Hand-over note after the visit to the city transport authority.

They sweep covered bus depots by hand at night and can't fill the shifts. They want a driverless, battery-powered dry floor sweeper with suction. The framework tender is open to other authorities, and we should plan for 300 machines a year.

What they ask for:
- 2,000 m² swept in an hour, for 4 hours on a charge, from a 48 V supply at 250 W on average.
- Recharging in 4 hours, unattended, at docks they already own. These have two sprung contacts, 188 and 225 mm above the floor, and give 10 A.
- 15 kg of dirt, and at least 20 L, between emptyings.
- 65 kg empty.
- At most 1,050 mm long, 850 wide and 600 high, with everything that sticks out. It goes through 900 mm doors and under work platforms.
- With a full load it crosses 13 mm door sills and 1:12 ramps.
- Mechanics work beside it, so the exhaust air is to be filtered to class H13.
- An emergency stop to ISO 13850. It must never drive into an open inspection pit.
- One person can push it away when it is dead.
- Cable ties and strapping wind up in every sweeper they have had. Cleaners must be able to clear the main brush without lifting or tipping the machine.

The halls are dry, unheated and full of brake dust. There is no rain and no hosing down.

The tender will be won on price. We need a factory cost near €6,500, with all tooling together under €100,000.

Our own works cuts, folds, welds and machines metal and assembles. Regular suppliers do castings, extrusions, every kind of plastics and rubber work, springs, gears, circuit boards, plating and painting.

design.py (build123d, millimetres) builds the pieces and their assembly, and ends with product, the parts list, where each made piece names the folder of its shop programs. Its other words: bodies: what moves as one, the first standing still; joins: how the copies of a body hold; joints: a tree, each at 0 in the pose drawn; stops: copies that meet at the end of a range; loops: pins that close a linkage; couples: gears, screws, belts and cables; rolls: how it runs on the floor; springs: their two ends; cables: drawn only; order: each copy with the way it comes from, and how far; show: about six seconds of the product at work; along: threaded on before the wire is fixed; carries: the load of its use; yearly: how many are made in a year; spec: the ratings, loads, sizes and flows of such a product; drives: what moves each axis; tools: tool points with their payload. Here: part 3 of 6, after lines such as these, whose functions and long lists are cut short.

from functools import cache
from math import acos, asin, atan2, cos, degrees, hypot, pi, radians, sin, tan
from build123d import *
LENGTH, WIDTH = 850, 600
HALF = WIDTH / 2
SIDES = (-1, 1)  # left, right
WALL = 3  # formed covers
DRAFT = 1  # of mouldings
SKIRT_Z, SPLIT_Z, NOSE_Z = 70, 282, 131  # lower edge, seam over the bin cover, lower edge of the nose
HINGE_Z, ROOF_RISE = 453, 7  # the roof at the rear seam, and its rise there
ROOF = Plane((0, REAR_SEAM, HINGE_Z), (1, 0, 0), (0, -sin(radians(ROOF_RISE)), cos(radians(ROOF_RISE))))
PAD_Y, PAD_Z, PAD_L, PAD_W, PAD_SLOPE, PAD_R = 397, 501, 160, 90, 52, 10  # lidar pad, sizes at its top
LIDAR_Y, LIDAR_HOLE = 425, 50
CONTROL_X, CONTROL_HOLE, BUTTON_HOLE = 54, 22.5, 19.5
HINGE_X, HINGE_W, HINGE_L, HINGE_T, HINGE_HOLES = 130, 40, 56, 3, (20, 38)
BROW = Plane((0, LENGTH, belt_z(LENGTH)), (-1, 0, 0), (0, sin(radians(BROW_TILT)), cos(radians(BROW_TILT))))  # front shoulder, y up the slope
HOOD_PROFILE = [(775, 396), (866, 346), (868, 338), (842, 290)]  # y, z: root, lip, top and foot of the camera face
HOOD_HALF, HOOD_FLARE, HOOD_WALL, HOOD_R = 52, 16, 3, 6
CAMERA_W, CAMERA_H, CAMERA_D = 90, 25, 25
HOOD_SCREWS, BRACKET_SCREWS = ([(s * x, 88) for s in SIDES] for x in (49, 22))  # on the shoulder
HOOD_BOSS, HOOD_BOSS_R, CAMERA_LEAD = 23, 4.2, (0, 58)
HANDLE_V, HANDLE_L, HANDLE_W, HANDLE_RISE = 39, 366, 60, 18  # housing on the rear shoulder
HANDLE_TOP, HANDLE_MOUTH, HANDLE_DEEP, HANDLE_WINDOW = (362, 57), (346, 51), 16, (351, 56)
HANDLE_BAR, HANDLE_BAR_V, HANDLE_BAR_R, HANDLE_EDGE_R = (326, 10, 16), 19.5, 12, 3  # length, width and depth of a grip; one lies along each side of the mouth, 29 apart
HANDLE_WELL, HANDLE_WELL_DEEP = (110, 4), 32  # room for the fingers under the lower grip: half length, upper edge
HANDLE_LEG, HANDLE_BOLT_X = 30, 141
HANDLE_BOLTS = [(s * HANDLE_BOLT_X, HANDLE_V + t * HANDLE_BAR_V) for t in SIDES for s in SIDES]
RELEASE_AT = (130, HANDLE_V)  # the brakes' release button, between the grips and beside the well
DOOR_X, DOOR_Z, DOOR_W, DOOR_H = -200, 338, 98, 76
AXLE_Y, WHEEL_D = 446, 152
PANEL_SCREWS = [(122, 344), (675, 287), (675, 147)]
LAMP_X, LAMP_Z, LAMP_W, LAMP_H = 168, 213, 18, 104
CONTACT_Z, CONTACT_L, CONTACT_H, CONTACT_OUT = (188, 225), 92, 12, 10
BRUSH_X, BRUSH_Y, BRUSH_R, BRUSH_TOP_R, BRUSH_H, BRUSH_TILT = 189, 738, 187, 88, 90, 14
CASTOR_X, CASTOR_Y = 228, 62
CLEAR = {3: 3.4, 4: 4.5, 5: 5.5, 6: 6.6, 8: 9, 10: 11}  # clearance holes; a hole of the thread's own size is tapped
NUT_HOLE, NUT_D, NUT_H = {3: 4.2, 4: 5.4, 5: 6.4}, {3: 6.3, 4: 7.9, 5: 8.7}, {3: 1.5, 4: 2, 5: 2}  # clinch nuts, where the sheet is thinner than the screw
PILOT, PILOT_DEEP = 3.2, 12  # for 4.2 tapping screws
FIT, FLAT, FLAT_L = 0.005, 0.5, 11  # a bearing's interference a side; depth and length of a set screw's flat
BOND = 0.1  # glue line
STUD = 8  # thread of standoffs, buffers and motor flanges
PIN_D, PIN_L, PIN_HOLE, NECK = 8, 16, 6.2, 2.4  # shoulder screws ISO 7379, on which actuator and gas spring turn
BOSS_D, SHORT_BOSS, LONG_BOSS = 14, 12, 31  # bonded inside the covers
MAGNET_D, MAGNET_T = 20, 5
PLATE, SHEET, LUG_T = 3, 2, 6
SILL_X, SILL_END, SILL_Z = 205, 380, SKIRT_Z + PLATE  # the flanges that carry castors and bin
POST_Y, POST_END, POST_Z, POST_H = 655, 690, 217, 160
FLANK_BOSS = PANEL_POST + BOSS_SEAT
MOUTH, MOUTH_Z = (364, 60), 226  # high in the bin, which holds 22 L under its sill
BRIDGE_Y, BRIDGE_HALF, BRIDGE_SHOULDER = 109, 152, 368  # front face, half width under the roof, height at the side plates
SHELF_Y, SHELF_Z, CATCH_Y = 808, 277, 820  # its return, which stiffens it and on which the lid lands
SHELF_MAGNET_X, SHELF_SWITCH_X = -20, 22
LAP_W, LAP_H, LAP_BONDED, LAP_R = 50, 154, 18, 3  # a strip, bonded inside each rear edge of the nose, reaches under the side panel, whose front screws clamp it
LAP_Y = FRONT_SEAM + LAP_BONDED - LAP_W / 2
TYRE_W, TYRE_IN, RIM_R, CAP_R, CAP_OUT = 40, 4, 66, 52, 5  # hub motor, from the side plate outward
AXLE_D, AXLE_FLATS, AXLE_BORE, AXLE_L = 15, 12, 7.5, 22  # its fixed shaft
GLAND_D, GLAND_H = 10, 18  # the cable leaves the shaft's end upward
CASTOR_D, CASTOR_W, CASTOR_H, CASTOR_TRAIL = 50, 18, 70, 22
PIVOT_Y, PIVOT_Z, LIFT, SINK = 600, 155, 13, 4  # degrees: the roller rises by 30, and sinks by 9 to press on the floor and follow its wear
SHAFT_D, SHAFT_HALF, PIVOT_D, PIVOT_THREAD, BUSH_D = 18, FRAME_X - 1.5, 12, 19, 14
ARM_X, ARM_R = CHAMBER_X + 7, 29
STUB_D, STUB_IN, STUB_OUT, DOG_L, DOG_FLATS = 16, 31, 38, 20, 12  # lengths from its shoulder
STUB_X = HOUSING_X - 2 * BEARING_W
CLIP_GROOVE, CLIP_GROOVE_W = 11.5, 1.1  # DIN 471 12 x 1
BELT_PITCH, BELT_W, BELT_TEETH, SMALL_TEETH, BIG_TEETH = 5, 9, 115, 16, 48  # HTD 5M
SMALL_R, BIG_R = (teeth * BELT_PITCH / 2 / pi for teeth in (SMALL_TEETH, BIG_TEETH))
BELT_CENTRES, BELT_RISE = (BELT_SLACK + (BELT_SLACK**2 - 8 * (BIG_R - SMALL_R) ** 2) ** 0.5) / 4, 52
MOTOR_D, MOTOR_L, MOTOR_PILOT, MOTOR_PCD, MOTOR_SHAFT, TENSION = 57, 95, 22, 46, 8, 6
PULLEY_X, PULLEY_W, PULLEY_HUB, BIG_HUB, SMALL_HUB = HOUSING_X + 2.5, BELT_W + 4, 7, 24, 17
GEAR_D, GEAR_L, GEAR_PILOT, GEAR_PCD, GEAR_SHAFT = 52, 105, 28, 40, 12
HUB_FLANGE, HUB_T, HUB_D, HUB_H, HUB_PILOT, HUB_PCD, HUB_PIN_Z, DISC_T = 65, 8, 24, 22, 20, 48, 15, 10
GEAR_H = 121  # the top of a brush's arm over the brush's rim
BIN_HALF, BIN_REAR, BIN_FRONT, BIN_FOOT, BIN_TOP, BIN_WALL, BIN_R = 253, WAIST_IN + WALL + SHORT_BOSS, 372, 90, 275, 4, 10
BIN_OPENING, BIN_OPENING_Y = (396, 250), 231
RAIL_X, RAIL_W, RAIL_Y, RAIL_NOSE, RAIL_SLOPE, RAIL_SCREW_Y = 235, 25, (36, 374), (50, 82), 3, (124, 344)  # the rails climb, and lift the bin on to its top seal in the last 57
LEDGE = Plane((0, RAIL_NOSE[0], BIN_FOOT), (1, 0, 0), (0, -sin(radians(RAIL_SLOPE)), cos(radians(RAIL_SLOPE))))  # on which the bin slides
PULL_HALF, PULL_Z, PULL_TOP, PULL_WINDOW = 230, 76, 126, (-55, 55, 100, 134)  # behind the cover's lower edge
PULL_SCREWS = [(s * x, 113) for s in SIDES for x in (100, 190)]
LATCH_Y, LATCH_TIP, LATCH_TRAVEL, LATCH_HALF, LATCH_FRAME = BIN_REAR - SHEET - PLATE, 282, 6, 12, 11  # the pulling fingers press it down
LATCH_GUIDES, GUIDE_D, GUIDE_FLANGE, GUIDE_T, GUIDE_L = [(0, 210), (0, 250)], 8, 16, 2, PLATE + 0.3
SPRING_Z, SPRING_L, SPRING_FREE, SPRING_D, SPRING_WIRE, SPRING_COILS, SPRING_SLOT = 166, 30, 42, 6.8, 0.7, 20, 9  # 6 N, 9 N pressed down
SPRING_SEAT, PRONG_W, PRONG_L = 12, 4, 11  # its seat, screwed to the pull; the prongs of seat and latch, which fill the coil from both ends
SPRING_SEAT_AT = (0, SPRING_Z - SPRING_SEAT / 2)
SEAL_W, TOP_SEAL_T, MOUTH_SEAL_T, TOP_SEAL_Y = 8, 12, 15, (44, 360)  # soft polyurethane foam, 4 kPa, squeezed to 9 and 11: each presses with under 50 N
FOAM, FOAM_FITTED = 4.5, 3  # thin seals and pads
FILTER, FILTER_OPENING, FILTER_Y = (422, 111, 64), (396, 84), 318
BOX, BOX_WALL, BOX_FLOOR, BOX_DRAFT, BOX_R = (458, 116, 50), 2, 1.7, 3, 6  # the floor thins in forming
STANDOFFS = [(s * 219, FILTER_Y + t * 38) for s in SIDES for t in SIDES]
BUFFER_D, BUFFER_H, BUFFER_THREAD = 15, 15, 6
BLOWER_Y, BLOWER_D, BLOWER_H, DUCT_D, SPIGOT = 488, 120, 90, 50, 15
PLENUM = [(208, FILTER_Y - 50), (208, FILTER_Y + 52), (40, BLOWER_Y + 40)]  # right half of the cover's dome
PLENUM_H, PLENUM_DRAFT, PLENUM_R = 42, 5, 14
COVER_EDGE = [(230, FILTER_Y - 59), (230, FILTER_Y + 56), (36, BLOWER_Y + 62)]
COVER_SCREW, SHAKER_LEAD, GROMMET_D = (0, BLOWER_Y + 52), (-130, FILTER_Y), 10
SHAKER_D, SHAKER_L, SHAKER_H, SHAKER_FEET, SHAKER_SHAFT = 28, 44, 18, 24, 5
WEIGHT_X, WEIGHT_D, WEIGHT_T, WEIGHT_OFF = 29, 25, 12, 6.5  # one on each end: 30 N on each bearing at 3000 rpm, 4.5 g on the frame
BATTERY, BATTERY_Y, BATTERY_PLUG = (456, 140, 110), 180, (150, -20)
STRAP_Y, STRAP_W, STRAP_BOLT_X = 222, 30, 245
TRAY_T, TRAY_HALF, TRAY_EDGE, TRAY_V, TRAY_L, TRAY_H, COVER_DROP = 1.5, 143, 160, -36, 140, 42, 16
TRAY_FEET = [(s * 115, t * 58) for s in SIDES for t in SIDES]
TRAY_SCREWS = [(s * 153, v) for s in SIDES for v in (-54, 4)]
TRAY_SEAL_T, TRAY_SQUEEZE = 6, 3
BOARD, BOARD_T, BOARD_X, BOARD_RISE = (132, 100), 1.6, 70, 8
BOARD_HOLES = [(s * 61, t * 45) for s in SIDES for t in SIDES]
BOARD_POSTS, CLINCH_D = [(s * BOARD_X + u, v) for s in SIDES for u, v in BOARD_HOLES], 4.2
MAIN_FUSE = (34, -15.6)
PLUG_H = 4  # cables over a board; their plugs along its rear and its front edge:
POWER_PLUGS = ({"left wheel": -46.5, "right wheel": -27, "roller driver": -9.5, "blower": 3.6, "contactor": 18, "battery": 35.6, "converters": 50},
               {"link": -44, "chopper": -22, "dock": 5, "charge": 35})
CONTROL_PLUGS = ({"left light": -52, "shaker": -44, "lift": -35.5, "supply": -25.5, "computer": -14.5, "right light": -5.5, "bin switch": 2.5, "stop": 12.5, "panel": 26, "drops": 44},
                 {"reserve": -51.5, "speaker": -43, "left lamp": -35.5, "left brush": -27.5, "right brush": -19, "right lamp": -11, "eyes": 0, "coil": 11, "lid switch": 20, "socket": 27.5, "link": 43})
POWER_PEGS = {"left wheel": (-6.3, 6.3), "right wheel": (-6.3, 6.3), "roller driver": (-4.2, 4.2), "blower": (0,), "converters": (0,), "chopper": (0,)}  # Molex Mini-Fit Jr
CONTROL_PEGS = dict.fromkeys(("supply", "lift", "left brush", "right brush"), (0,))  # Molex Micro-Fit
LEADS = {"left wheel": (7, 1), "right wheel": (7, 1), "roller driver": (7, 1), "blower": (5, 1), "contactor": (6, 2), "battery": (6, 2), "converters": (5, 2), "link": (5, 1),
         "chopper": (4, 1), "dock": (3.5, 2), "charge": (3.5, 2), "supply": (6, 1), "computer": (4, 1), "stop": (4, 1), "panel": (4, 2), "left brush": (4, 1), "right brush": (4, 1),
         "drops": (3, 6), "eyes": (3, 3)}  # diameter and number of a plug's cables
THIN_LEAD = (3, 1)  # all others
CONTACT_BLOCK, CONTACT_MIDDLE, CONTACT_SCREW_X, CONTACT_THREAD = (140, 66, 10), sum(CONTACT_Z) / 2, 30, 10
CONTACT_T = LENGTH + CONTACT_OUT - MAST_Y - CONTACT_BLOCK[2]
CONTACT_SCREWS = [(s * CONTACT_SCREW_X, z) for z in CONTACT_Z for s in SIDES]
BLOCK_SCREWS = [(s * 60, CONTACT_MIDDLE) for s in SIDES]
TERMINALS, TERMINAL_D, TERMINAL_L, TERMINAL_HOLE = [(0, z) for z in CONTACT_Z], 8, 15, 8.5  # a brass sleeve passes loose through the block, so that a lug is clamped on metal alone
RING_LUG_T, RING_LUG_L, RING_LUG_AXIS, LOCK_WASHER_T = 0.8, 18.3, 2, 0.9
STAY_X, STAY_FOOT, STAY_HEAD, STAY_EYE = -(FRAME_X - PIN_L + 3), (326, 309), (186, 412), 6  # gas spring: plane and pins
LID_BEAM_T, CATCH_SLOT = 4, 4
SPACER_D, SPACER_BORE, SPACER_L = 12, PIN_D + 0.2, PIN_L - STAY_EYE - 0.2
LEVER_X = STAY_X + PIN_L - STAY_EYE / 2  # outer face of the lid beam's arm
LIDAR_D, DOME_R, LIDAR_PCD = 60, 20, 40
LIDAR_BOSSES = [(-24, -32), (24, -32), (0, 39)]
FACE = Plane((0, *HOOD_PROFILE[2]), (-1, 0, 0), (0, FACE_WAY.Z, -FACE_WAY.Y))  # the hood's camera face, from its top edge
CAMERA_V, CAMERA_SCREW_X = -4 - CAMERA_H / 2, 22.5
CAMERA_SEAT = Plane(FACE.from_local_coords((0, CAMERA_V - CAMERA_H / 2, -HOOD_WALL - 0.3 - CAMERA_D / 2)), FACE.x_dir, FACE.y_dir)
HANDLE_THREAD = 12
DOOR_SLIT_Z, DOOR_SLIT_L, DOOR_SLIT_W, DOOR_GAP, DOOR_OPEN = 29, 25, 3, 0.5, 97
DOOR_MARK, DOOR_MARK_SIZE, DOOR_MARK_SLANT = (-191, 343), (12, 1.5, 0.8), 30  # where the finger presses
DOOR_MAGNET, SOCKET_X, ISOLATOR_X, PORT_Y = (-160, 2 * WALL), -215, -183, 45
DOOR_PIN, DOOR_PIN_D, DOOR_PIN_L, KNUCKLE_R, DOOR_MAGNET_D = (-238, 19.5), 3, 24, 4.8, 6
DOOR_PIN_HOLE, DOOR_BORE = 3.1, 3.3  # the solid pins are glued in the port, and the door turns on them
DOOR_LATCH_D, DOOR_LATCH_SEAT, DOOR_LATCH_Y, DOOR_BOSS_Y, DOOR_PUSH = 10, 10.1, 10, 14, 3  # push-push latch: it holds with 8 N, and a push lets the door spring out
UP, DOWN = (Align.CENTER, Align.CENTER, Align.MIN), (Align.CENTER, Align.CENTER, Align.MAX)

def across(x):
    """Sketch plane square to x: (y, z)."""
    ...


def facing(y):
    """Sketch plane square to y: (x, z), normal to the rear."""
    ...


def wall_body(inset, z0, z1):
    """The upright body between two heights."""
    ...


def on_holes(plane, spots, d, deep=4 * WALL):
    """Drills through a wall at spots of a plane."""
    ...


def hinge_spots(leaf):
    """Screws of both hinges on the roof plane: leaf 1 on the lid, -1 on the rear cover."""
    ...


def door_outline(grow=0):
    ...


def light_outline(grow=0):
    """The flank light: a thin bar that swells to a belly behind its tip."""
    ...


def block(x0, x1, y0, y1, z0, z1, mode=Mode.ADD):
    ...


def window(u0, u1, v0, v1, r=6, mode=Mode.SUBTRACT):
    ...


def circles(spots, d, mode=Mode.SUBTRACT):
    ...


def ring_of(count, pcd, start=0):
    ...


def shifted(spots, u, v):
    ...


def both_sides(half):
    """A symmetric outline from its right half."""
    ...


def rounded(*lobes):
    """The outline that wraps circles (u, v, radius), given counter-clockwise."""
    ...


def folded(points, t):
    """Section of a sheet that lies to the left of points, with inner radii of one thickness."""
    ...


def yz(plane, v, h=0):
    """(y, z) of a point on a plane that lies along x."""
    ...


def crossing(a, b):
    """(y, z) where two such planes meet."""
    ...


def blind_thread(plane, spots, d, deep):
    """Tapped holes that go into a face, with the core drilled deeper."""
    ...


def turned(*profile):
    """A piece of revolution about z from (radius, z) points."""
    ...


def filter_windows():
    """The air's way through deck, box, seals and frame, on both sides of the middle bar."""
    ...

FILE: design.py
def make_bin_pull():
    """The fingers come up the bin's pocket and hook into its window. Its tongues centre the bin between the rails, on whose ends its shoulders stop."""
    back, between, (_, grip, _, lintel) = BIN_REAR - SHEET, RAIL_X - RAIL_W / 2 - 0.5, PULL_WINDOW
    head, spine = lintel + LATCH_FRAME, LATCH_GUIDES[1][1] + LATCH_HALF
    with BuildPart() as pull:
        with BuildSketch(Plane.YZ):
            add(folded([(back, spine), (back, PULL_Z), (RAIL_NOSE[0], PULL_Z)], SHEET))
        extrude(amount=PULL_HALF, both=True)
        with BuildSketch(Plane.XZ):
            Polygon(*both_sides([(PULL_HALF, 0), (PULL_HALF, PULL_TOP), (grip + 30, PULL_TOP), (grip + LATCH_FRAME, head), (LATCH_HALF, head), (LATCH_HALF, spine)]), align=None)
            window(*PULL_WINDOW)
            window(-SPRING_SLOT / 2, SPRING_SLOT / 2, SPRING_Z - 1, SPRING_Z + SPRING_L + 1, r=0.5)
            circles([*PULL_SCREWS, *LATCH_GUIDES, SPRING_SEAT_AT], CLEAR[4])
        extrude(amount=-LENGTH, mode=Mode.INTERSECT)
        with BuildSketch():
            Polygon(*both_sides([(PULL_HALF, 0), (PULL_HALF, RAIL_Y[0]), (between, RAIL_Y[0]), (between, RAIL_Y[0] + 2), (between - 7, RAIL_NOSE[0]), (between - 18, RAIL_NOSE[0]),
                                 (between - 24, RAIL_Y[0]), (grip + 30, RAIL_Y[0]), (grip + 15, back + 9)]), align=None)
        extrude(amount=PAD_Z, mode=Mode.INTERSECT)
    return pull.part


def make_bin_latch():
    """Slides on the pull, over whose sill its own stands by the travel; a prong holds the spring."""
    u0, u1, sill, lintel = PULL_WINDOW
    seat, slot = SPRING_Z + SPRING_L, SPRING_SEAT + 0.8
    with BuildPart() as latch:
        with BuildSketch():
            window(u0 - LATCH_FRAME, u1 + LATCH_FRAME, sill + LATCH_TRAVEL - LATCH_FRAME, lintel + 2 + LATCH_FRAME, mode=Mode.ADD)
            window(-LATCH_HALF, LATCH_HALF, lintel, LATCH_TIP, r=2, mode=Mode.ADD)
            window(u0, u1, sill + LATCH_TRAVEL, lintel + 2)
            window(-slot / 2, slot / 2, lintel, seat, r=0.5)
            window(-PRONG_W / 2, PRONG_W / 2, seat - PRONG_L, seat + 2, r=1.5, mode=Mode.ADD)
            with Locations(*shifted(LATCH_GUIDES, 0, LATCH_TRAVEL / 2)):
                SlotOverall(GUIDE_D + LATCH_TRAVEL, GUIDE_D + 0.3, rotation=90, mode=Mode.SUBTRACT)
        extrude(amount=PLATE)
    return latch.part


def make_spring_seat():
    """Lies in the latch's slot, square under the spring."""
    with BuildPart() as seat:
        with BuildSketch():
            RectangleRounded(SPRING_SEAT, SPRING_SEAT, 1)
            window(-PRONG_W / 2, PRONG_W / 2, 0, SPRING_SEAT / 2 + PRONG_L, r=1.5, mode=Mode.ADD)
            circles([(0, 0)], CLEAR[4])
        extrude(amount=PLATE)
    return seat.part


GUIDE_OUTSIDE = [(GUIDE_D / 2, 0), (GUIDE_D / 2, GUIDE_L), (GUIDE_FLANGE / 2, GUIDE_L), (GUIDE_FLANGE / 2, GUIDE_L + GUIDE_T)]


def make_latch_guide():
    return turned((CLEAR[4] / 2, 0), *GUIDE_OUTSIDE, (CLEAR[4] / 2, GUIDE_L + GUIDE_T))


def make_latch_spring():
    r = SPRING_D / 2
    return turned((r - SPRING_WIRE, 0), (r, 0), (r, SPRING_L), (r - SPRING_WIRE, SPRING_L))


def make_bin_rail():
    """Its ramped nose reaches back over the castor's nut."""
    (rear, front), (knee, nose) = RAIL_Y, RAIL_NOSE
    with BuildPart() as rail:
        with BuildSketch():
            Polygon((rear, SILL_Z), (front, SILL_Z), crossing(LEDGE, facing(front)), (knee, BIN_FOOT), (rear, nose), align=None)
            window(CASTOR_Y - 11, CASTOR_Y + 11, 0, CASTOR_H + 15.5, r=2)
        extrude(amount=RAIL_W)
        with Locations(*[facing(SILL_Z).reverse() * Pos(y, -RAIL_W / 2) for y in RAIL_SCREW_Y]):
            add(turned((0, 0), (PILOT / 2, 0), (PILOT / 2, PILOT_DEEP), (0, PILOT_DEEP + 0.3 * PILOT)), mode=Mode.SUBTRACT)
    return rail.part


def foam_ring(u0, u1, v0, v1, t):
    """Drawn as thick as it is cut, so that it reaches into what squeezes it."""
    with BuildPart() as seal:
        with BuildSketch():
            window(u0 - SEAL_W, u1 + SEAL_W, v0 - SEAL_W, v1 + SEAL_W, r=8 + SEAL_W, mode=Mode.ADD)
            window(u0, u1, v0, v1, r=8)
        extrude(amount=t)
    return seal.part


def make_top_seal():
    """It reaches so far back that the bin has sunk clear of it before the opening's edge comes by."""
    return foam_ring(-BIN_OPENING[0] / 2, BIN_OPENING[0] / 2, *TOP_SEAL_Y, TOP_SEAL_T)


def make_mouth_seal():
    return foam_ring(*(s * size / 2 for size in MOUTH for s in SIDES), MOUTH_SEAL_T)


# ======================================================================== Filter housing
def box_body(wall=0):
    """The filter box's outside; it runs on above its rim."""
    with BuildPart() as body:
        with BuildSketch(Plane.XY.offset(wall)):
            RectangleRounded(BOX[0] - 2 * wall, BOX[1] - 2 * wall, 2 * BOX_R - wall)
        extrude(amount=BOX[2] + 5, taper=-BOX_DRAFT)
        fillet(body.edges().group_by(Axis.Z)[0], BOX_R - wall)
    return body.part


def make_filter_box():
    with BuildPart() as box:
        add(box_body())
        add(box_body(BOX_WALL), mode=Mode.SUBTRACT)
        split(bisect_by=Plane.XY.offset(BOX[2]), keep=Keep.BOTTOM)
        extrude(filter_windows(), amount=2 * BOX_WALL, mode=Mode.SUBTRACT)
        on_holes(Plane.XY, shifted(STANDOFFS, 0, -FILTER_Y), CLEAR[4])
    return box.part


def make_filter_seal():
    with BuildPart() as seal:
        with BuildSketch():
            RectangleRounded(FILTER[0] - 8, FILTER[1] - 7, 4)
            add(filter_windows(), mode=Mode.SUBTRACT)
            circles([(0, s * SHAKER_FEET) for s in SIDES], NUT_D[4] + 1)
        extrude(amount=FOAM)
    return seal.part


def cover_outline():
    with BuildSketch() as outline:
        Polygon(*both_sides(COVER_EDGE), align=None)
        fillet(outline.vertices(), 10)
    return outline.sketch


def make_filter_frame():
    """Presses the filter between its seals; it stands on rubber, and the shaker on its middle bar sets it swinging."""
    with BuildPart() as frame:
        with BuildSketch():
            add(cover_outline())
            with Locations((0, FILTER_Y)):
                add(filter_windows(), mode=Mode.SUBTRACT)
            circles([(0, BLOWER_Y)], DUCT_D)
            circles(STANDOFFS, CLEAR[4])
            circles([COVER_SCREW, *((0, FILTER_Y + s * SHAKER_FEET) for s in SIDES)], NUT_HOLE[4])
        extrude(amount=PLATE)
    return frame.part


def plenum_body(wall=0):
    """The filter cover's dome on a slab whose top is the flange."""
    with BuildPart() as body:
        block(-HALF, HALF, BATTERY_Y, PIVOT_Y, -10, BOX_WALL - wall)
        with BuildSketch(Plane.XY.offset(BOX_WALL - wall)) as foot:
            Polygon(*both_sides(PLENUM), align=None)
            fillet(foot.vertices(), PLENUM_R)
            if wall:
                offset(amount=-wall * (1 / cos(radians(PLENUM_DRAFT)) - tan(radians(PLENUM_DRAFT))))
        extrude(amount=PLENUM_H - BOX_WALL, taper=PLENUM_DRAFT)
        fillet(body.edges().group_by(Axis.Z)[-1], BOX_R - wall)
        fillet(body.faces().filter_by(Plane.XY).sort_by(Axis.Z)[1].inner_wires()[0].edges(), BOX_WALL + wall)
    return body.part

def make_filter_cover():
    """Leads the clean air from the filter to the blower's duct."""
    with BuildPart() as cover:
        add(plenum_body())
        add(plenum_body(BOX_WALL), mode=Mode.SUBTRACT)
        extrude(cover_outline(), amount=2 * PLENUM_H, mode=Mode.INTERSECT)
        on_holes(Plane.XY, [*STANDOFFS, COVER_SCREW], CLEAR[4])
        on_holes(Plane.XY.offset(PLENUM_H), [SHAKER_LEAD], GROMMET_D)
    return cover.part


def make_weight():
    with BuildPart() as weight:
        Cylinder(WEIGHT_D / 2, WEIGHT_T)
        on_holes(Plane.XY, [(0, WEIGHT_OFF)], SHAKER_SHAFT, WEIGHT_T)
        with Locations(facing(WEIGHT_OFF).reverse()):
            Cylinder(1.5, WEIGHT_D, align=UP, mode=Mode.SUBTRACT)
    return weight.part


# ======================================================================== Battery, electronics, dock
def make_battery_strap():
    half, high = BATTERY[0] / 2 + 1, BATTERY[2] + FOAM_FITTED
    with BuildPart() as strap:
        with BuildSketch(Plane.XZ):
            add(folded(both_sides([(-STRAP_BOLT_X - 10, 0), (-half, 0), (-half, high)]), SHEET))
        extrude(amount=STRAP_W / 2, both=True)
        on_holes(Plane.XY, [(s * STRAP_BOLT_X, 0) for s in SIDES], CLEAR[5])
    return strap.part


def make_battery_pad():
    with BuildPart() as pad:
        with BuildSketch():
            RectangleRounded(BATTERY[0] - 16, STRAP_W, 3)
        extrude(amount=FOAM)
    return pad.part


def make_tray():
    with BuildPart() as tray:
        with BuildSketch(Plane.XZ):
            add(folded(both_sides([(-TRAY_EDGE, TRAY_H - TRAY_T), (-TRAY_HALF, TRAY_H - TRAY_T), (-TRAY_HALF, 0)]), TRAY_T))
        extrude(amount=TRAY_L / 2, both=True)
        on_holes(Plane.XY, TRAY_FEET, CLEAR[4])
        on_holes(Plane.XY, BOARD_POSTS, CLINCH_D)
        on_holes(Plane.XY.offset(TRAY_H), TRAY_SCREWS, NUT_HOLE[4])
    return tray.part


def make_tray_cover():
    """Presses on the two foam walls, through which the cables leave under its skirts."""
    reach = TRAY_L / 2 + 2
    with BuildPart() as cover:
        with BuildSketch(Plane.YZ):
            add(folded(both_sides([(-reach, -COVER_DROP), (-reach, 0)]), TRAY_T))
        extrude(amount=TRAY_EDGE, both=True)
        on_holes(Plane.XY, TRAY_SCREWS, CLEAR[4])
    return cover.part


def tray_seal(edge):
    """A foam wall in the tray's rear (0) or front (1) end, slit from the top to each cable's hole; the slits are left out"""
    with BuildPart() as seal:
        with BuildSketch():
            window(TRAY_T - TRAY_HALF, TRAY_HALF - TRAY_T, TRAY_T, TRAY_H + TRAY_SQUEEZE, r=TRAY_T, mode=Mode.ADD)
            for side, plugs in zip(SIDES, (CONTROL_PLUGS, POWER_PLUGS)):
                for name, u in plugs[edge].items():
                    d, count = LEADS.get(name, THIN_LEAD)
                    with Locations((side * BOARD_X + u, BOARD_RISE + BOARD_T + PLUG_H)):
                        SlotOverall(count * d, d, mode=Mode.SUBTRACT) if count > 1 else Circle(d / 2, mode=Mode.SUBTRACT)
        extrude(amount=TRAY_SEAL_T)
    return seal.part


def make_rear_tray_seal():
    return tray_seal(0)


def make_front_tray_seal():
    return tray_seal(1)


def bare_board(plugs, pegs, peg_in, fuse_pegs=()):
    """The heavy plugs have pegs peg_in from the edge."""
    with BuildPart() as board:
        with BuildSketch():
            Rectangle(*BOARD)
            circles(BOARD_HOLES, 3.2)
            circles([(u + off, s * (BOARD[1] / 2 - peg_in)) for s, edge in zip(SIDES, plugs) for name, u in edge.items() for off in pegs.get(name, ())], 3)
            for peg in fuse_pegs:
                circles([peg], 2.4)
        extrude(amount=BOARD_T)
    return board.part


def make_power_board():
    """Fuses, precharge and the dock's ideal diode; conformally coated."""
    return bare_board(POWER_PLUGS, POWER_PEGS, 6.6, [MAIN_FUSE])


def make_control_board():
    """Microcontroller, CAN, and the switches of the small motors and lamps; conformally coated."""
    return bare_board(CONTROL_PLUGS, CONTROL_PEGS, 4.6)


def make_contact_block():
    """Insulates the dock contacts from the mast."""
    with BuildPart() as piece:
        with BuildSketch():
            RectangleRounded(*CONTACT_BLOCK[:2], 4)
            circles(shifted(CONTACT_SCREWS, 0, -CONTACT_MIDDLE), CLEAR[4])
            circles(shifted(TERMINALS, 0, -CONTACT_MIDDLE), TERMINAL_HOLE)
            circles(shifted(BLOCK_SCREWS, 0, -CONTACT_MIDDLE), PILOT)
        extrude(amount=CONTACT_BLOCK[2])
    return piece.part


def make_contact_bar():
    with BuildPart() as bar:
        with BuildSketch():
            RectangleRounded(CONTACT_L, CONTACT_H, 3)
        extrude(amount=CONTACT_T)
        blind_thread(Plane.XY.reverse(), [(x, 0) for x in (-CONTACT_SCREW_X, 0, CONTACT_SCREW_X)], 4, CONTACT_THREAD)
    return bar.part


# ======================================================================== Fittings of the covers
def boss(length):
    """Its top is bonded to a cover; a tapping screw comes from below."""
    with BuildPart() as piece:
        Cylinder(BOSS_D / 2, length - BOND, align=UP)
        Cylinder(PILOT / 2, min(length, PILOT_DEEP), align=UP, mode=Mode.SUBTRACT)
    return piece.part


def make_short_boss():
    return boss(SHORT_BOSS)


def make_long_boss():
    return boss(LONG_BOSS)


def make_flank_boss():
    return boss(FLANK_BOSS)


def make_lap_strip():
    with BuildPart() as strip:
        with BuildSketch():
            RectangleRounded(LAP_W, LAP_H, LAP_R)
            circles(shifted(PANEL_SCREWS[1:], -LAP_Y, -POST_Z), CLEAR[4])
        extrude(amount=WALL)
    return strip.part


def make_flank_lens():
    with BuildPart() as lens:
        extrude(light_outline(-BOND), amount=WALL)
    return lens.part


def make_front_lens():
    with BuildPart() as lens:
        with BuildSketch():
            SlotOverall(LAMP_H - 2 * BOND, LAMP_W - 2 * BOND, rotation=90)
        extrude(amount=WALL)
    return lens.part


def handle_well(wall):
    """The fingers' room under the lower grip, grown by wall; its lower side runs on from the pocket's."""
    half, edge = HANDLE_WELL
    side = HANDLE_MOUTH[1] / 2 - (HANDLE_RISE + HANDLE_DEEP) * tan(radians(DRAFT)) if not wall else HANDLE_WINDOW[1] / 2 - 0.3 - HANDLE_DEEP * tan(radians(DRAFT))
    with BuildPart() as well:
        with BuildSketch(Plane.XY.offset(-HANDLE_DEEP)):
            window(-half - wall, half + wall, -side, edge + wall, r=8 + wall, mode=Mode.ADD)
        extrude(amount=HANDLE_WELL_DEEP - HANDLE_DEEP + wall, dir=(0, 0, -1), taper=DRAFT)
        fillet(well.edges().group_by(Axis.Z)[0], 2 + wall)
    return well.part


def handle_pins():
    """The holes for bolts and release button, drafted toward the grips."""
    return [Pos(x, v - HANDLE_V, -HANDLE_DEEP) * Cone(d / 2 + 0.05, d / 2, WALL, align=DOWN, mode=Mode.PRIVATE)
            for spots, d in ((HANDLE_BOLTS, CLEAR[5]), ([RELEASE_AT], BUTTON_HOLE)) for x, v in spots]


def make_handle_housing():
    """A frame on the rear shoulder round a pocket that sinks through the cover; its ends are cored from below."""
    end = HANDLE_WINDOW[0] / 2
    with BuildPart() as housing:
        for h, size in ((0, (HANDLE_L, HANDLE_W)), (HANDLE_RISE, HANDLE_TOP)):
            with BuildSketch(Plane.XY.offset(h)):
                RectangleRounded(*size, 6)
        loft(ruled=True)
        fillet(housing.edges().group_by(Axis.Z)[-1], 1.5)
        with BuildSketch():
            RectangleRounded(*(size - 0.6 for size in HANDLE_WINDOW), 5.7)
        extrude(amount=HANDLE_DEEP + WALL, dir=(0, 0, -1), taper=DRAFT)
        add(handle_well(WALL))
        with BuildSketch(Plane.XY.offset(HANDLE_RISE)):
            RectangleRounded(*HANDLE_MOUTH, 3.5)
        extrude(amount=HANDLE_RISE + HANDLE_DEEP, dir=(0, 0, -1), taper=DRAFT, mode=Mode.SUBTRACT)
        add(handle_well(0), mode=Mode.SUBTRACT)
        for s in SIDES:
            with BuildSketch():
                window(s * (end + 0.3), s * (HANDLE_L / 2 - 2.5), WALL - HANDLE_TOP[1] / 2, HANDLE_TOP[1] / 2 - WALL, r=2, mode=Mode.ADD)
            extrude(amount=HANDLE_RISE - WALL, taper=3 * DRAFT, mode=Mode.SUBTRACT)
        add(handle_pins(), mode=Mode.SUBTRACT)
    return housing.part


def handle_bow():
    """A bow on two legs, which stand on the pocket's floor."""
    length, wide, deep = HANDLE_BAR
    with BuildPart() as bow:
        with BuildSketch() as outline:
            Rectangle(length, HANDLE_DEEP + deep, align=(Align.CENTER, Align.MIN))
            fillet(outline.vertices().group_by(Axis.Y)[-1], HANDLE_BAR_R)
            RectangleRounded(length - 2 * HANDLE_LEG, 2 * HANDLE_DEEP, HANDLE_BAR_R / 2, mode=Mode.SUBTRACT)
        extrude(amount=wide / 2, both=True)
    return bow.part


def make_handle_bar():
    with BuildPart() as bar:
        add(handle_bow())
        fillet([edge for edge in bar.faces().filter_by(Plane.XY).edges() if edge.center().Y > 1], HANDLE_EDGE_R)
        blind_thread(Plane.XZ, [(s * HANDLE_BOLT_X, 0) for s in SIDES], 5, HANDLE_THREAD)
    return bar.part


def latch_core():
    """The moulded bore of the door's latch, which is drilled to size."""
    with BuildPart() as core:
        with Locations(facing(PORT_Y) * Pos(DOOR_MAGNET[0], DOOR_Z)):
            Cone(DOOR_LATCH_D / 2 - 0.8, DOOR_LATCH_D / 2 - 0.3, PORT_Y - DOOR_BOSS_Y, align=UP)
    return core.part


def port_moulding():
    """The box bonded behind the door: two ribs hold the door's pins, a boss its latch, its back the charging socket and the isolator."""
    latch, r, floor = Pos(DOOR_MAGNET[0], DOOR_Z), DOOR_LATCH_D / 2, PORT_Y - WALL
    with BuildPart() as port:
        for y, grow, way, mode in ((PORT_Y, WALL + 1.5, 1, Mode.ADD), (floor, 1, -1, Mode.SUBTRACT)):
            with BuildSketch(facing(y)):
                add(door_outline(grow))
            extrude(amount=y, taper=way * 0.6 * DRAFT, mode=mode)
        for s in SIDES:
            with BuildSketch(facing(floor)):
                with Locations((DOOR_X - DOOR_W / 2 - WALL, DOOR_Z + s * DOOR_SLIT_Z)):
                    Rectangle(DOOR_SLIT_L, DOOR_SLIT_W - 0.1, align=(Align.MIN, Align.CENTER))
            extrude(amount=floor, taper=0.6 * DRAFT)
        add(wall_body(WALL + BOND, SPLIT_Z, HINGE_Z), mode=Mode.INTERSECT)
        with Locations(facing(floor) * latch):
            Cone(r + WALL, r + WALL - 0.5, floor - DOOR_BOSS_Y, align=UP)
        add(latch_core(), mode=Mode.SUBTRACT)
        on_holes(facing(PORT_Y), [(x, DOOR_Z) for x in (SOCKET_X, ISOLATOR_X)], CONTROL_HOLE)
    return port.part


def make_port():
    with BuildPart() as port:
        add(port_moulding())
        on_holes(Plane.XY.offset(DOOR_Z), [DOOR_PIN], DOOR_PIN_HOLE, 2 * DOOR_H)
        on_holes(facing(PORT_Y), [(DOOR_MAGNET[0], DOOR_Z)], DOOR_LATCH_SEAT, 2 * (PORT_Y - DOOR_BOSS_Y))
    return port.part


def make_door():
    """A push on its free end works the latch."""
    magnet_x, magnet_y = DOOR_MAGNET
    left = DOOR_X - DOOR_W / 2
    with BuildPart() as door:
        add(wall_body(0, SPLIT_Z, HINGE_Z))
        add(wall_body(WALL, SPLIT_Z, HINGE_Z), mode=Mode.SUBTRACT)
        with BuildSketch(Plane.XZ):
            add(door_outline(-DOOR_GAP))
            for s in SIDES:
                with Locations((left, DOOR_Z + s * DOOR_SLIT_Z)):
                    Rectangle(2 * DOOR_SLIT_L, DOOR_SLIT_W, mode=Mode.SUBTRACT)
            with Locations((left, DOOR_Z)):
                Rectangle(2 * DOOR_SLIT_W, DOOR_H, mode=Mode.SUBTRACT)
        extrude(amount=-PORT_Y, mode=Mode.INTERSECT)
        with BuildSketch(Plane.XZ):
            with Locations(DOOR_MARK):
                SlotOverall(*DOOR_MARK_SIZE[:2], rotation=DOOR_MARK_SLANT)
        extrude(amount=-DOOR_MARK_SIZE[2], mode=Mode.SUBTRACT)
        with Locations((*DOOR_PIN, DOOR_Z)):
            Cylinder(KNUCKLE_R, 2 * DOOR_SLIT_Z - DOOR_SLIT_W)
            Cylinder(DOOR_BORE / 2, DOOR_H, mode=Mode.SUBTRACT)
        with Locations(facing(magnet_y) * Pos(magnet_x, DOOR_Z)):
            Cylinder(DOOR_MAGNET_D / 2 + 1.8, WALL + 1, align=UP)
            Cylinder(DOOR_MAGNET_D / 2 + BOND, WALL, align=UP, mode=Mode.SUBTRACT)
    return door.part


# ======================================================================== Fittings of the lid
def make_lid_beam():
    """Backs the hinges under the roof, on whose plane it is drawn, and reaches down to the gas spring."""
    _, v, h = ROOF.to_local_coords(Vector(0, *STAY_HEAD))
    with BuildPart() as beam:
        with BuildSketch(facing(PLATE)):
            add(folded([(BRIDGE_HALF, -WALL), (-BRIDGE_HALF, -WALL), (LEVER_X, h + 16), (LEVER_X, h - 11)], LID_BEAM_T))
        extrude(amount=PLATE - v - 11)
        with BuildSketch():
            Polygon((-HINGE_X, v + 11), (-HINGE_X / 2, HINGE_W), (HALF, HINGE_W), (HALF, v + 11), align=None)
        extrude(amount=-20, mode=Mode.SUBTRACT)
        on_holes(Plane.XY.offset(-WALL), hinge_spots(1), 4)
        on_holes(across(LEVER_X), [(v, h)], PIN_HOLE)
    return beam.part


def make_stay_spacer():
    with BuildPart() as spacer:
        Cylinder(SPACER_D / 2, SPACER_L, align=UP)
        Cylinder(SPACER_BORE / 2, SPACER_L, align=UP, mode=Mode.SUBTRACT)
    return spacer.part


def make_lidar_plate():
    with BuildPart() as plate:
        with BuildSketch():
            Circle(LIDAR_D / 2)
            for spot in LIDAR_BOSSES:
                add(rounded((0, 0, LIDAR_D / 3), (*spot, BOSS_D / 2)))
            circles(LIDAR_BOSSES, CLEAR[4])
            circles(ring_of(4, LIDAR_PCD, 45), CLEAR[3])
            circles([(0, 0)], 16)
        extrude(amount=-PLATE)
    return plate.part


def make_lidar_seal():
    with BuildPart() as seal:
        with BuildSketch():
            Circle(LIDAR_D / 2)
            Circle(LIDAR_HOLE / 2, mode=Mode.SUBTRACT)
        extrude(amount=FOAM)
    return seal.part


def pod_body(wall=0):
    """The camera hood's outside; it runs on into the shoulder."""
    root, lip, top, foot = (Vector(*p) for p in HOOD_PROFILE)
    high = BROW.to_local_coords(Vector(0, *HOOD_PROFILE[1])).Z
    with BuildPart() as body:
        with BuildSketch(Plane.YZ):
            Polygon(root + (root - lip) / 4, foot + (foot - top) / 4, top, lip, align=None)
            if wall:
                offset(amount=-wall, kind=Kind.INTERSECTION)
        extrude(amount=HALF, both=True)
        for s in SIDES:
            flank = Plane(BROW.from_local_coords((s * (HOOD_HALF + HOOD_FLARE), 0, 0)), z_dir=BROW.x_dir * s * high + BROW.z_dir * HOOD_FLARE)
            split(bisect_by=flank.offset(-wall), keep=Keep.BOTTOM)
        fillet(body.edges(), HOOD_R - wall)
    return body.part


def camera_window():
    with BuildSketch() as outline:
        with Locations((0, CAMERA_V)):
            SlotOverall(CAMERA_W - 10, CAMERA_H - 8)
    return outline.sketch


def hood_moulding():
    """The camera hood before its window is milled; drawn on the shoulder, off which it leaves the mould."""
    with BuildPart() as inside:
        add(pod_body(HOOD_WALL).transform_shape(BROW.forward_transform))
        with Locations(*HOOD_SCREWS):
            Cone(HOOD_BOSS_R, HOOD_BOSS_R + 0.4, 1.3 * HOOD_BOSS, align=UP, mode=Mode.SUBTRACT)
    with BuildPart() as hood:
        add(pod_body().transform_shape(BROW.forward_transform))
        add(inside.part, mode=Mode.SUBTRACT)
        split(bisect_by=Plane.XY, keep=Keep.TOP)
        with Locations(*HOOD_SCREWS):
            Cone(PILOT / 2 + 0.1, PILOT / 2 - 0.15, HOOD_BOSS, align=UP, mode=Mode.SUBTRACT)
    return hood.part


HOOD_FACE = Plane(BROW.location.inverse() * FACE.location)


def make_camera_hood():
    with BuildPart() as hood:
        add(hood_moulding())
        with BuildSketch(HOOD_FACE):
            add(camera_window())
        extrude(amount=-HOOD_WALL, mode=Mode.SUBTRACT)
    return hood.part


def make_camera_bracket():
    """Stands on the shoulder under the hood; the camera's lead goes through its window."""
    with BuildPart() as bracket:
        with BuildSketch(Plane.YZ):
            add(folded([yz(BROW, BRACKET_SCREWS[0][1] + 8, SHEET), crossing(CAMERA_SEAT, BROW.offset(SHEET)), yz(CAMERA_SEAT, -8)][::-1], SHEET))
        extrude(amount=CAMERA_SCREW_X + 9, both=True)
        with BuildSketch(CAMERA_SEAT):
            window(-10, 10, 8, 21, r=3, mode=Mode.ADD)
            circles([(s * CAMERA_SCREW_X, 0) for s in SIDES], CLEAR[3], Mode.ADD)
        extrude(amount=-SHEET, mode=Mode.SUBTRACT)
        on_holes(BROW, BRACKET_SCREWS, NUT_HOLE[4])
    return bracket.part


def make_catch():
    """Lands on the shelf's magnet and presses the lid switch; its slots set the lid's seam."""
    under_brow, leg, foot = BROW.offset(-WALL), SHELF_Y - 1, SHELF_Z + MAGNET_T + SHEET
    (half, v), knee = HOOD_SCREWS[1], crossing(under_brow, facing(leg))
    foot_half = MAGNET_D / 2 + 4 - SHELF_MAGNET_X
    with BuildPart() as catch:
        with BuildSketch(Plane.YZ):
            add(folded([(CATCH_Y + 12, foot), (leg, foot), knee, yz(under_brow, v + 10)], SHEET))
        extrude(amount=half + 9, both=True)
        with BuildSketch(Plane.XZ):
            Polygon(*both_sides([(foot_half, 0), (foot_half, foot + 8), (half + 9, knee[1] - 12), (half + 9, PAD_Z)]), align=None)
            window(-14, 14, foot + 18, knee[1] - 10)
        extrude(amount=-LENGTH, mode=Mode.INTERSECT)
        with BuildSketch(under_brow):
            with Locations(*HOOD_SCREWS, *BRACKET_SCREWS):
                SlotCenterToCenter(CATCH_SLOT, CLEAR[4], rotation=90)
        extrude(amount=-SHEET, mode=Mode.SUBTRACT)
    return catch.part


# ======================================================================== Bought: fasteners
BUTTON_HEADS = {3: (5.7, 1.65, 2), 4: (7.6, 2.2, 2.5), 5: (9.5, 2.75, 3), 6: (10.5, 3.3, 4), 8: (14, 4.4, 5)}  # ISO 7380: head, height, key


def shank(d, length):
    return [(0, -length), (0.38 * d, -length), (d / 2, 0.12 * d - length)]


def with_socket(blank, key, top, deep):
    with BuildPart() as screw:
        add(blank)
        with BuildSketch(Plane.XY.offset(top)):
            RegularPolygon(key / 2, 6, major_radius=False)
        extrude(amount=-deep, mode=Mode.SUBTRACT)
    return screw.part


def make_button_screw(d, length):
    head, high, key = BUTTON_HEADS[d]
    return with_socket(turned(*shank(d, length), (d / 2, 0), (head / 2, 0), (head / 2, 0.15 * high), (0.45 * head, 0.4 * high), (0.22 * head, high), (0, high)), key, high, 0.6 * high)


def make_cap_screw(d, length):
    r = 0.75 * d + 0.5
    return with_socket(turned(*shank(d, length), (d / 2, 0), (r, 0), (r, 0.9 * d), (0.9 * r, d), (0, d)), round(0.75 * d), d, 0.55 * d)


def make_flat_screw(d, length):
    return with_socket(turned(*shank(d, length), (d / 2, -0.62 * d), (1.12 * d, 0), (0, 0)), 0.625 * d, 0, 0.44 * d)


def make_set_screw(d, length):
    return with_socket(turned(*shank(d, length), (d / 2, 0), (0, 0)), d / 2, 0, 0.4 * length)


def make_tapping_screw(length, d=4.2):
    with BuildPart() as screw:
        add(turned((0, -length), (0.4, -length), (d / 2, 0.8 * d - length), (d / 2, 0), (4, 0), (4, 2), (2.6, 3.5), (0, 3.5)))
        with Locations((0, 0, 3.5)):
            Box(4.2, 0.9, 1.9, align=DOWN, mode=Mode.SUBTRACT)
            Box(0.9, 4.2, 1.9, align=DOWN, mode=Mode.SUBTRACT)
    return screw.part


def make_shoulder_screw(d, length, thread, thread_length, head, high):
    r, neck = d / 2 - 0.015, 0.39 * thread
    return with_socket(turned(*shank(thread, thread_length), (thread / 2, -NECK), (neck, -NECK), (neck, 0), (r, 0), (r, length), (head / 2, length), (head / 2, length + high), (0, length + high)),
                       d / 2, length + high, 0.55 * high)


def make_thumb_screw(d, length):
    with BuildPart() as screw:
        add(turned(*shank(d, length), (d / 2, 0), (d, 0), (d, 1.5 * d), (2 * d, 1.5 * d), (2 * d, 2 * d + 1.5), (0, 2 * d + 1.5)))
        with PolarLocations(2 * d + 0.3, 16):
            Cylinder(0.8, 6 * d, mode=Mode.SUBTRACT)
    return screw.part


def make_low_thumb_screw(d, length):
    with BuildPart() as screw:
        add(turned(*shank(d, length), (d / 2, 0), (2 * d, 0), (2 * d, 0.8 * d), (0, 0.8 * d)))
        with PolarLocations(2 * d + 0.3, 16):
            Cylinder(0.8, 2 * d, mode=Mode.SUBTRACT)
    return screw.part


def make_nut(d, flats, high, collar=0):
    with BuildPart() as nut:
        with BuildSketch():
            RegularPolygon(flats / 2, 6, major_radius=False)
        extrude(amount=high)
        if collar:
            Cone(flats / 2, 0.42 * flats, high + collar, align=UP)
        Cylinder(d / 2, 4 * high, mode=Mode.SUBTRACT)
    return nut.part


def make_ring(bore, d, high):
    """Ring nuts and the rings of bearings."""
    return turned((bore / 2 + 0.3, 0), (d / 2 - 0.3, 0), (d / 2, 0.3), (d / 2, high - 0.3), (d / 2 - 0.3, high), (bore / 2 + 0.3, high), (bore / 2, high - 0.3), (bore / 2, 0.3))


def make_clinch_nut(d):
    return turned((d / 2, -0.9), (NUT_HOLE[d] / 2, -0.9), (NUT_HOLE[d] / 2, 0), (NUT_D[d] / 2, 0), (NUT_D[d] / 2, NUT_H[d]), (d / 2, NUT_H[d]))


def make_clinch_post(length):
    return turned((1.5, 0), (CLINCH_D / 2, 0), (CLINCH_D / 2, length), (1.5, length))


def make_magnet(d, high):
    return turned((0, 0), (d / 2 - 0.2, 0), (d / 2, 0.2), (d / 2, high - 0.2), (d / 2 - 0.2, high), (0, high))


def make_standoff(length):
    with BuildPart() as standoff:
        with BuildSketch():
            RegularPolygon(3.5, 6, major_radius=False, rotation=30)
        extrude(amount=length)
        add(turned(*shank(4, STUD), (2, 0), (0, 0)))
        with Locations((0, 0, length)):
            Cylinder(2, STUD + 2, align=DOWN, mode=Mode.SUBTRACT)
    return standoff.part


def make_spring_pin(d, length):
    with BuildPart() as pin:
        Cylinder(d / 2, length)
        Cylinder(0.3 * d, length, mode=Mode.SUBTRACT)
        block(-0.25, 0.25, -d, 0, -length, length, Mode.SUBTRACT)
    return pin.part


def make_dowel(d, length):
    return turned((0, 0), (0.4 * d, 0), (d / 2, 0.1 * d), (d / 2, length - 0.1 * d), (0.4 * d, length), (0, length))


def make_ring_lug():
    """Its ring lies on z = 0; the wire leaves along x."""
    with BuildPart() as lug:
        with BuildSketch():
            add(rounded((0, 0, 4.25), (8, 0, 2)))
            circles([(0, 0)], 4.3)
        extrude(amount=RING_LUG_T)
        with Locations(across(RING_LUG_L) * Pos(0, RING_LUG_AXIS)):
            Cylinder(2.45, 10.5, align=DOWN)
    return lug.part


def make_circlip():
    inner = CLIP_GROOVE / 2
    with BuildPart() as ring:
        with BuildSketch():
            circles([(0, 0.36)], CLIP_GROOVE + 2.9, Mode.ADD)
            circles([(s * 3.4, -inner - 0.7) for s in SIDES], 3.6, Mode.ADD)
            Circle(inner, mode=Mode.SUBTRACT)
            Rectangle(3.3, 2 * inner, align=(Align.CENTER, Align.MAX), mode=Mode.SUBTRACT)
            circles([(s * 3.4, -inner - 0.9) for s in SIDES], 1.7)
        extrude(amount=1)
    return ring.part


def make_bush():
    return turned((PIVOT_D / 2 + 0.02, 1), (10, 1), (10, 0), (BUSH_D / 2, 0), (BUSH_D / 2, -7.2), (BUSH_D / 2 - 0.3, -8), (PIVOT_D / 2 + 0.02, -8))


def make_buffer():
    return turned(*shank(4, STUD), (2, 0), (BUFFER_D / 2, 0), (BUFFER_D / 2 - 1, BUFFER_H / 2), (BUFFER_D / 2, BUFFER_H), (2, BUFFER_H), (2, BUFFER_H - BUFFER_THREAD), (0, BUFFER_H - BUFFER_THREAD))


def make_edge_trim(opening, t, wall=0.8, lip=3):
    """Lines a window in a sheet from z = 0 to t."""
    u0, u1, v0, v1 = opening
    with BuildPart() as trim:
        for grow, z, high, mode in ((lip, -wall, wall, Mode.ADD), (0, 0, t, Mode.ADD), (lip, t, wall, Mode.ADD), (-wall, -wall, t + 2 * wall, Mode.SUBTRACT)):
            with BuildSketch(Plane.XY.offset(z)):
                window(u0 - grow, u1 + grow, v0 - grow, v1 + grow, r=6 + grow, mode=Mode.ADD)
            extrude(amount=high, mode=mode)
    return trim.part


def make_grommet():
    r = GROMMET_D / 2
    return turned((r - 1.5, 2), (r + 1, 2), (r + 2, 0), (r, 0), (r, -BOX_WALL), (r + 2, -BOX_WALL), (r + 1, -BOX_WALL - 2), (r - 1.5, -BOX_WALL - 2))


# ======================================================================== Bought: wheels and drives
def make_hub_stator():
    """Fixed shaft with its flats, hollow for the cable, which leaves by an angled gland, and the stator on it."""
    with BuildPart() as stator:
        add(turned((AXLE_BORE / 2, -AXLE_L), (AXLE_D / 2, -AXLE_L), (AXLE_D / 2, 0), (10, 0), (10, 15), (RIM_R - 12, 15), (RIM_R - 12, 35), (10, 35), (10, TYRE_W + 2), (0, TYRE_W + 2), (0, 12), (AXLE_BORE / 2, 12)))
        for s in SIDES:
            block(-AXLE_D, AXLE_D, s * AXLE_FLATS / 2, s * AXLE_D, -AXLE_L, 0, Mode.SUBTRACT)
        with Locations((0, 0, -AXLE_L)):
            Box(AXLE_FLATS, AXLE_FLATS, GLAND_D, align=DOWN)
        with Locations(facing(GLAND_H) * Pos(0, -AXLE_L - GLAND_D / 2)):
            Cylinder(GLAND_D / 2 - 0.2, GLAND_H, align=UP)
    return stator.part


def make_hub_rotor():
    """Rim with the magnets, between two caps that carry the bearings."""
    face = TYRE_IN + TYRE_W
    with BuildPart() as rotor:
        add(turned((10.05, TYRE_IN + 2), (RIM_R, TYRE_IN + 2), (RIM_R, face), (RIM_R - 1, face + 1), (CAP_R, face + CAP_OUT), (0, face + CAP_OUT), (0, TYRE_W + 2.2), (10.05, TYRE_W + 2.2),
                   (10.05, 36), (RIM_R - 11, 36), (RIM_R - 11, 14), (10.05, 14)))
        with Locations(Plane.XY.offset(face - 1)), PolarLocations(RIM_R - 6, 6, 15):
            Cylinder(3.6, CAP_OUT, align=UP, mode=Mode.SUBTRACT)
            Cylinder(2.8, 2, align=UP)
    return rotor.part


def make_tyre():
    with BuildPart() as tyre:
        with Locations((0, 0, TYRE_IN)):
            Cylinder(WHEEL_D / 2, TYRE_W, align=UP)
        fillet(tyre.edges().filter_by(GeomType.CIRCLE), 7)
        Cylinder(RIM_R, 4 * TYRE_W, mode=Mode.SUBTRACT)
    return tyre.part


def make_castor_head():
    return turned((0, 15), (4, 15), (5, 14), (5, 0), (16, 0), (18, -2), (18, -4), (6, -4), (6, -6.4), (8.5, -6.4), (8.5, -8.4), (0, -8.4))


def make_castor_fork():
    top, axle, span = -4.2, CASTOR_D / 2 - CASTOR_H, CASTOR_W + 4
    with BuildPart() as fork:
        with Locations((0, 0, top)):
            Cylinder(18, SHEET, align=DOWN)
            Box(25, span + 2 * SHEET, SHEET, align=DOWN)
            Cylinder(6.1, SHEET, align=DOWN, mode=Mode.SUBTRACT)
        for s in SIDES:
            with BuildSketch(facing(s * (span + SHEET) / 2)):
                add(rounded((11.5, top - 1, 1), (-11.5, top - 1, 1), (CASTOR_TRAIL, axle, 8)))
            extrude(amount=SHEET / 2, both=True)
        with Locations(Plane.XZ * Pos(CASTOR_TRAIL, axle)):
            Cylinder(5, span + 9)
            Cylinder(5, span, mode=Mode.SUBTRACT)
            Cylinder(3, span)
    return fork.part


def make_castor_wheel():
    with BuildPart() as wheel:
        with Locations(Plane.XZ * Pos(CASTOR_TRAIL, CASTOR_D / 2 - CASTOR_H)):
            Cylinder(CASTOR_D / 2, CASTOR_W)
            fillet(wheel.edges().filter_by(GeomType.CIRCLE), 3.5)
            Cylinder(0.37 * CASTOR_D, CASTOR_W, mode=Mode.SUBTRACT)
            Cylinder(0.37 * CASTOR_D, CASTOR_W / 2)
            with PolarLocations(0.2 * CASTOR_D, 6):
                Box(0.36 * CASTOR_D, 2, CASTOR_W - 2)
            Cylinder(7, CASTOR_W + 3.6)
            Cylinder(3.1, 2 * CASTOR_W, mode=Mode.SUBTRACT)
    return wheel.part


def motor_case(d, length, pilot, pcd, thread, shaft):
    """A round motor behind z = 0, with its pilot, four tapped holes and the room for its rotor."""
    r, bore = d / 2, shaft / 2 + 0.03
    with BuildPart() as case:
        add(turned((bore, 2), (pilot / 2, 2), (pilot / 2, 0), (r, 0), (r, -0.4 * length), (r - 0.6, -0.4 * length), (r - 0.6, 3 - length), (r - 3, -length), (0, -length),
                   (0, 4 - length), (bore, 4 - length), (bore, 12 - length), (r / 2, 12 - length), (r / 2, -14), (bore, -14)))
        on_holes(Plane.XY, ring_of(4, pcd, 45), thread, 2 * STUD)
    return case.part


def motor_shaft(d, length, shaft, out):
    r = shaft / 2 - 0.01
    return turned((0, out), (r - 0.5, out), (r, out - 0.5), (r, -14.1), (d / 4 - 0.5, -14.1), (d / 4 - 0.5, 12.1 - length), (r, 12.1 - length), (r, 4.1 - length), (0, 4.1 - length))


def make_roller_motor():
    return motor_case(MOTOR_D, MOTOR_L, MOTOR_PILOT, MOTOR_PCD, 4, MOTOR_SHAFT)

def make_roller_motor_shaft():
    out = STUB_X + STUB_OUT - ARM_X
    with BuildPart() as shaft:
        add(motor_shaft(MOTOR_D, MOTOR_L, MOTOR_SHAFT, out))
        block(-MOTOR_SHAFT, MOTOR_SHAFT, FLAT - MOTOR_SHAFT / 2, -MOTOR_SHAFT, out - FLAT_L, out, Mode.SUBTRACT)
    return shaft.part


def make_gearmotor():
    return motor_case(GEAR_D, GEAR_L, GEAR_PILOT, GEAR_PCD, 5, GEAR_SHAFT)


def make_gearmotor_shaft():
    with BuildPart() as shaft:
        add(motor_shaft(GEAR_D, GEAR_L, GEAR_SHAFT, GEAR_H - BRUSH_H))
        on_holes(Plane.YZ, [(0, GEAR_H - BRUSH_H - HUB_PIN_Z)], 4, 2 * GEAR_SHAFT)
    return shaft.part


BELT_LEAN = asin((BIG_R - SMALL_R) / BELT_CENTRES)
BELT_RUN = BELT_CENTRES * cos(BELT_LEAN)
BELT_LAND, BELT_BACK, BELT_TOOTH = 0.57, 1.17, [(0.6, 1.9), (1.3, 1.1), (1.6, 0)]  # HTD 5M: from the pitch line; half a tooth


def belt_point(s, h):
    """s along the belt from the top of the big pulley toward the small one, h outside its pitch line."""
    wrap = SMALL_R * (pi - 2 * BELT_LEAN)
    if s > BELT_RUN + wrap / 2 and s < 2 * BELT_RUN + wrap:
        x, y = belt_point(2 * BELT_RUN + wrap - s, h)
        return x, -y
    if s <= BELT_RUN:
        return (BIG_R + h) * sin(BELT_LEAN) + s * cos(BELT_LEAN), (BIG_R + h) * cos(BELT_LEAN) - s * sin(BELT_LEAN)
    centre, r, turn = (BELT_CENTRES, SMALL_R, s - BELT_RUN) if s < 2 * BELT_RUN else (0, BIG_R, s - BELT_PITCH * BELT_TEETH)
    angle = pi / 2 - BELT_LEAN - turn / r
    return centre + (r + h) * cos(angle), (r + h) * sin(angle)


def make_belt():
    tooth = [*((-u, deep) for u, deep in reversed(BELT_TOOTH)), *BELT_TOOTH]
    with BuildPart() as belt:
        with BuildSketch():
            add(rounded((0, 0, BIG_R + BELT_BACK), (BELT_CENTRES, 0, SMALL_R + BELT_BACK)))
            Polygon(*[belt_point((i + 0.5) * BELT_PITCH + u, -BELT_LAND - deep) for i in range(BELT_TEETH) for u, deep in tooth], align=None, mode=Mode.SUBTRACT)
        extrude(amount=BELT_W / 2, both=True)
    return belt.part


def make_pulley(teeth, bore, hub, run, flanged):
    """run: the length of belt from its first tooth space to where it meets this pulley."""
    pitch_r = teeth * BELT_PITCH / 2 / pi
    r, first = pitch_r - BELT_LAND, 270 - BELT_RISE - degrees(BELT_LEAN + (BELT_PITCH / 2 - run) / pitch_r)
    with BuildPart() as pulley:
        with BuildSketch():
            Circle(r)
            with PolarLocations(r, teeth, first):
                SlotOverall(4.4, 3.3, mode=Mode.SUBTRACT)
        extrude(amount=PULLEY_W)
        if flanged:
            with Locations((0, 0, 0), (0, 0, PULLEY_W - 1)):
                Cylinder(r + 2.5, 1, align=UP)
        Cylinder(hub / 2, PULLEY_W + PULLEY_HUB, align=UP)
        Cylinder(bore / 2, 4 * PULLEY_W, mode=Mode.SUBTRACT)
        with Locations(Plane.XZ * Pos(0, PULLEY_W + PULLEY_HUB / 2)):
            Cylinder(2, hub, align=UP, mode=Mode.SUBTRACT)
    return pulley.part
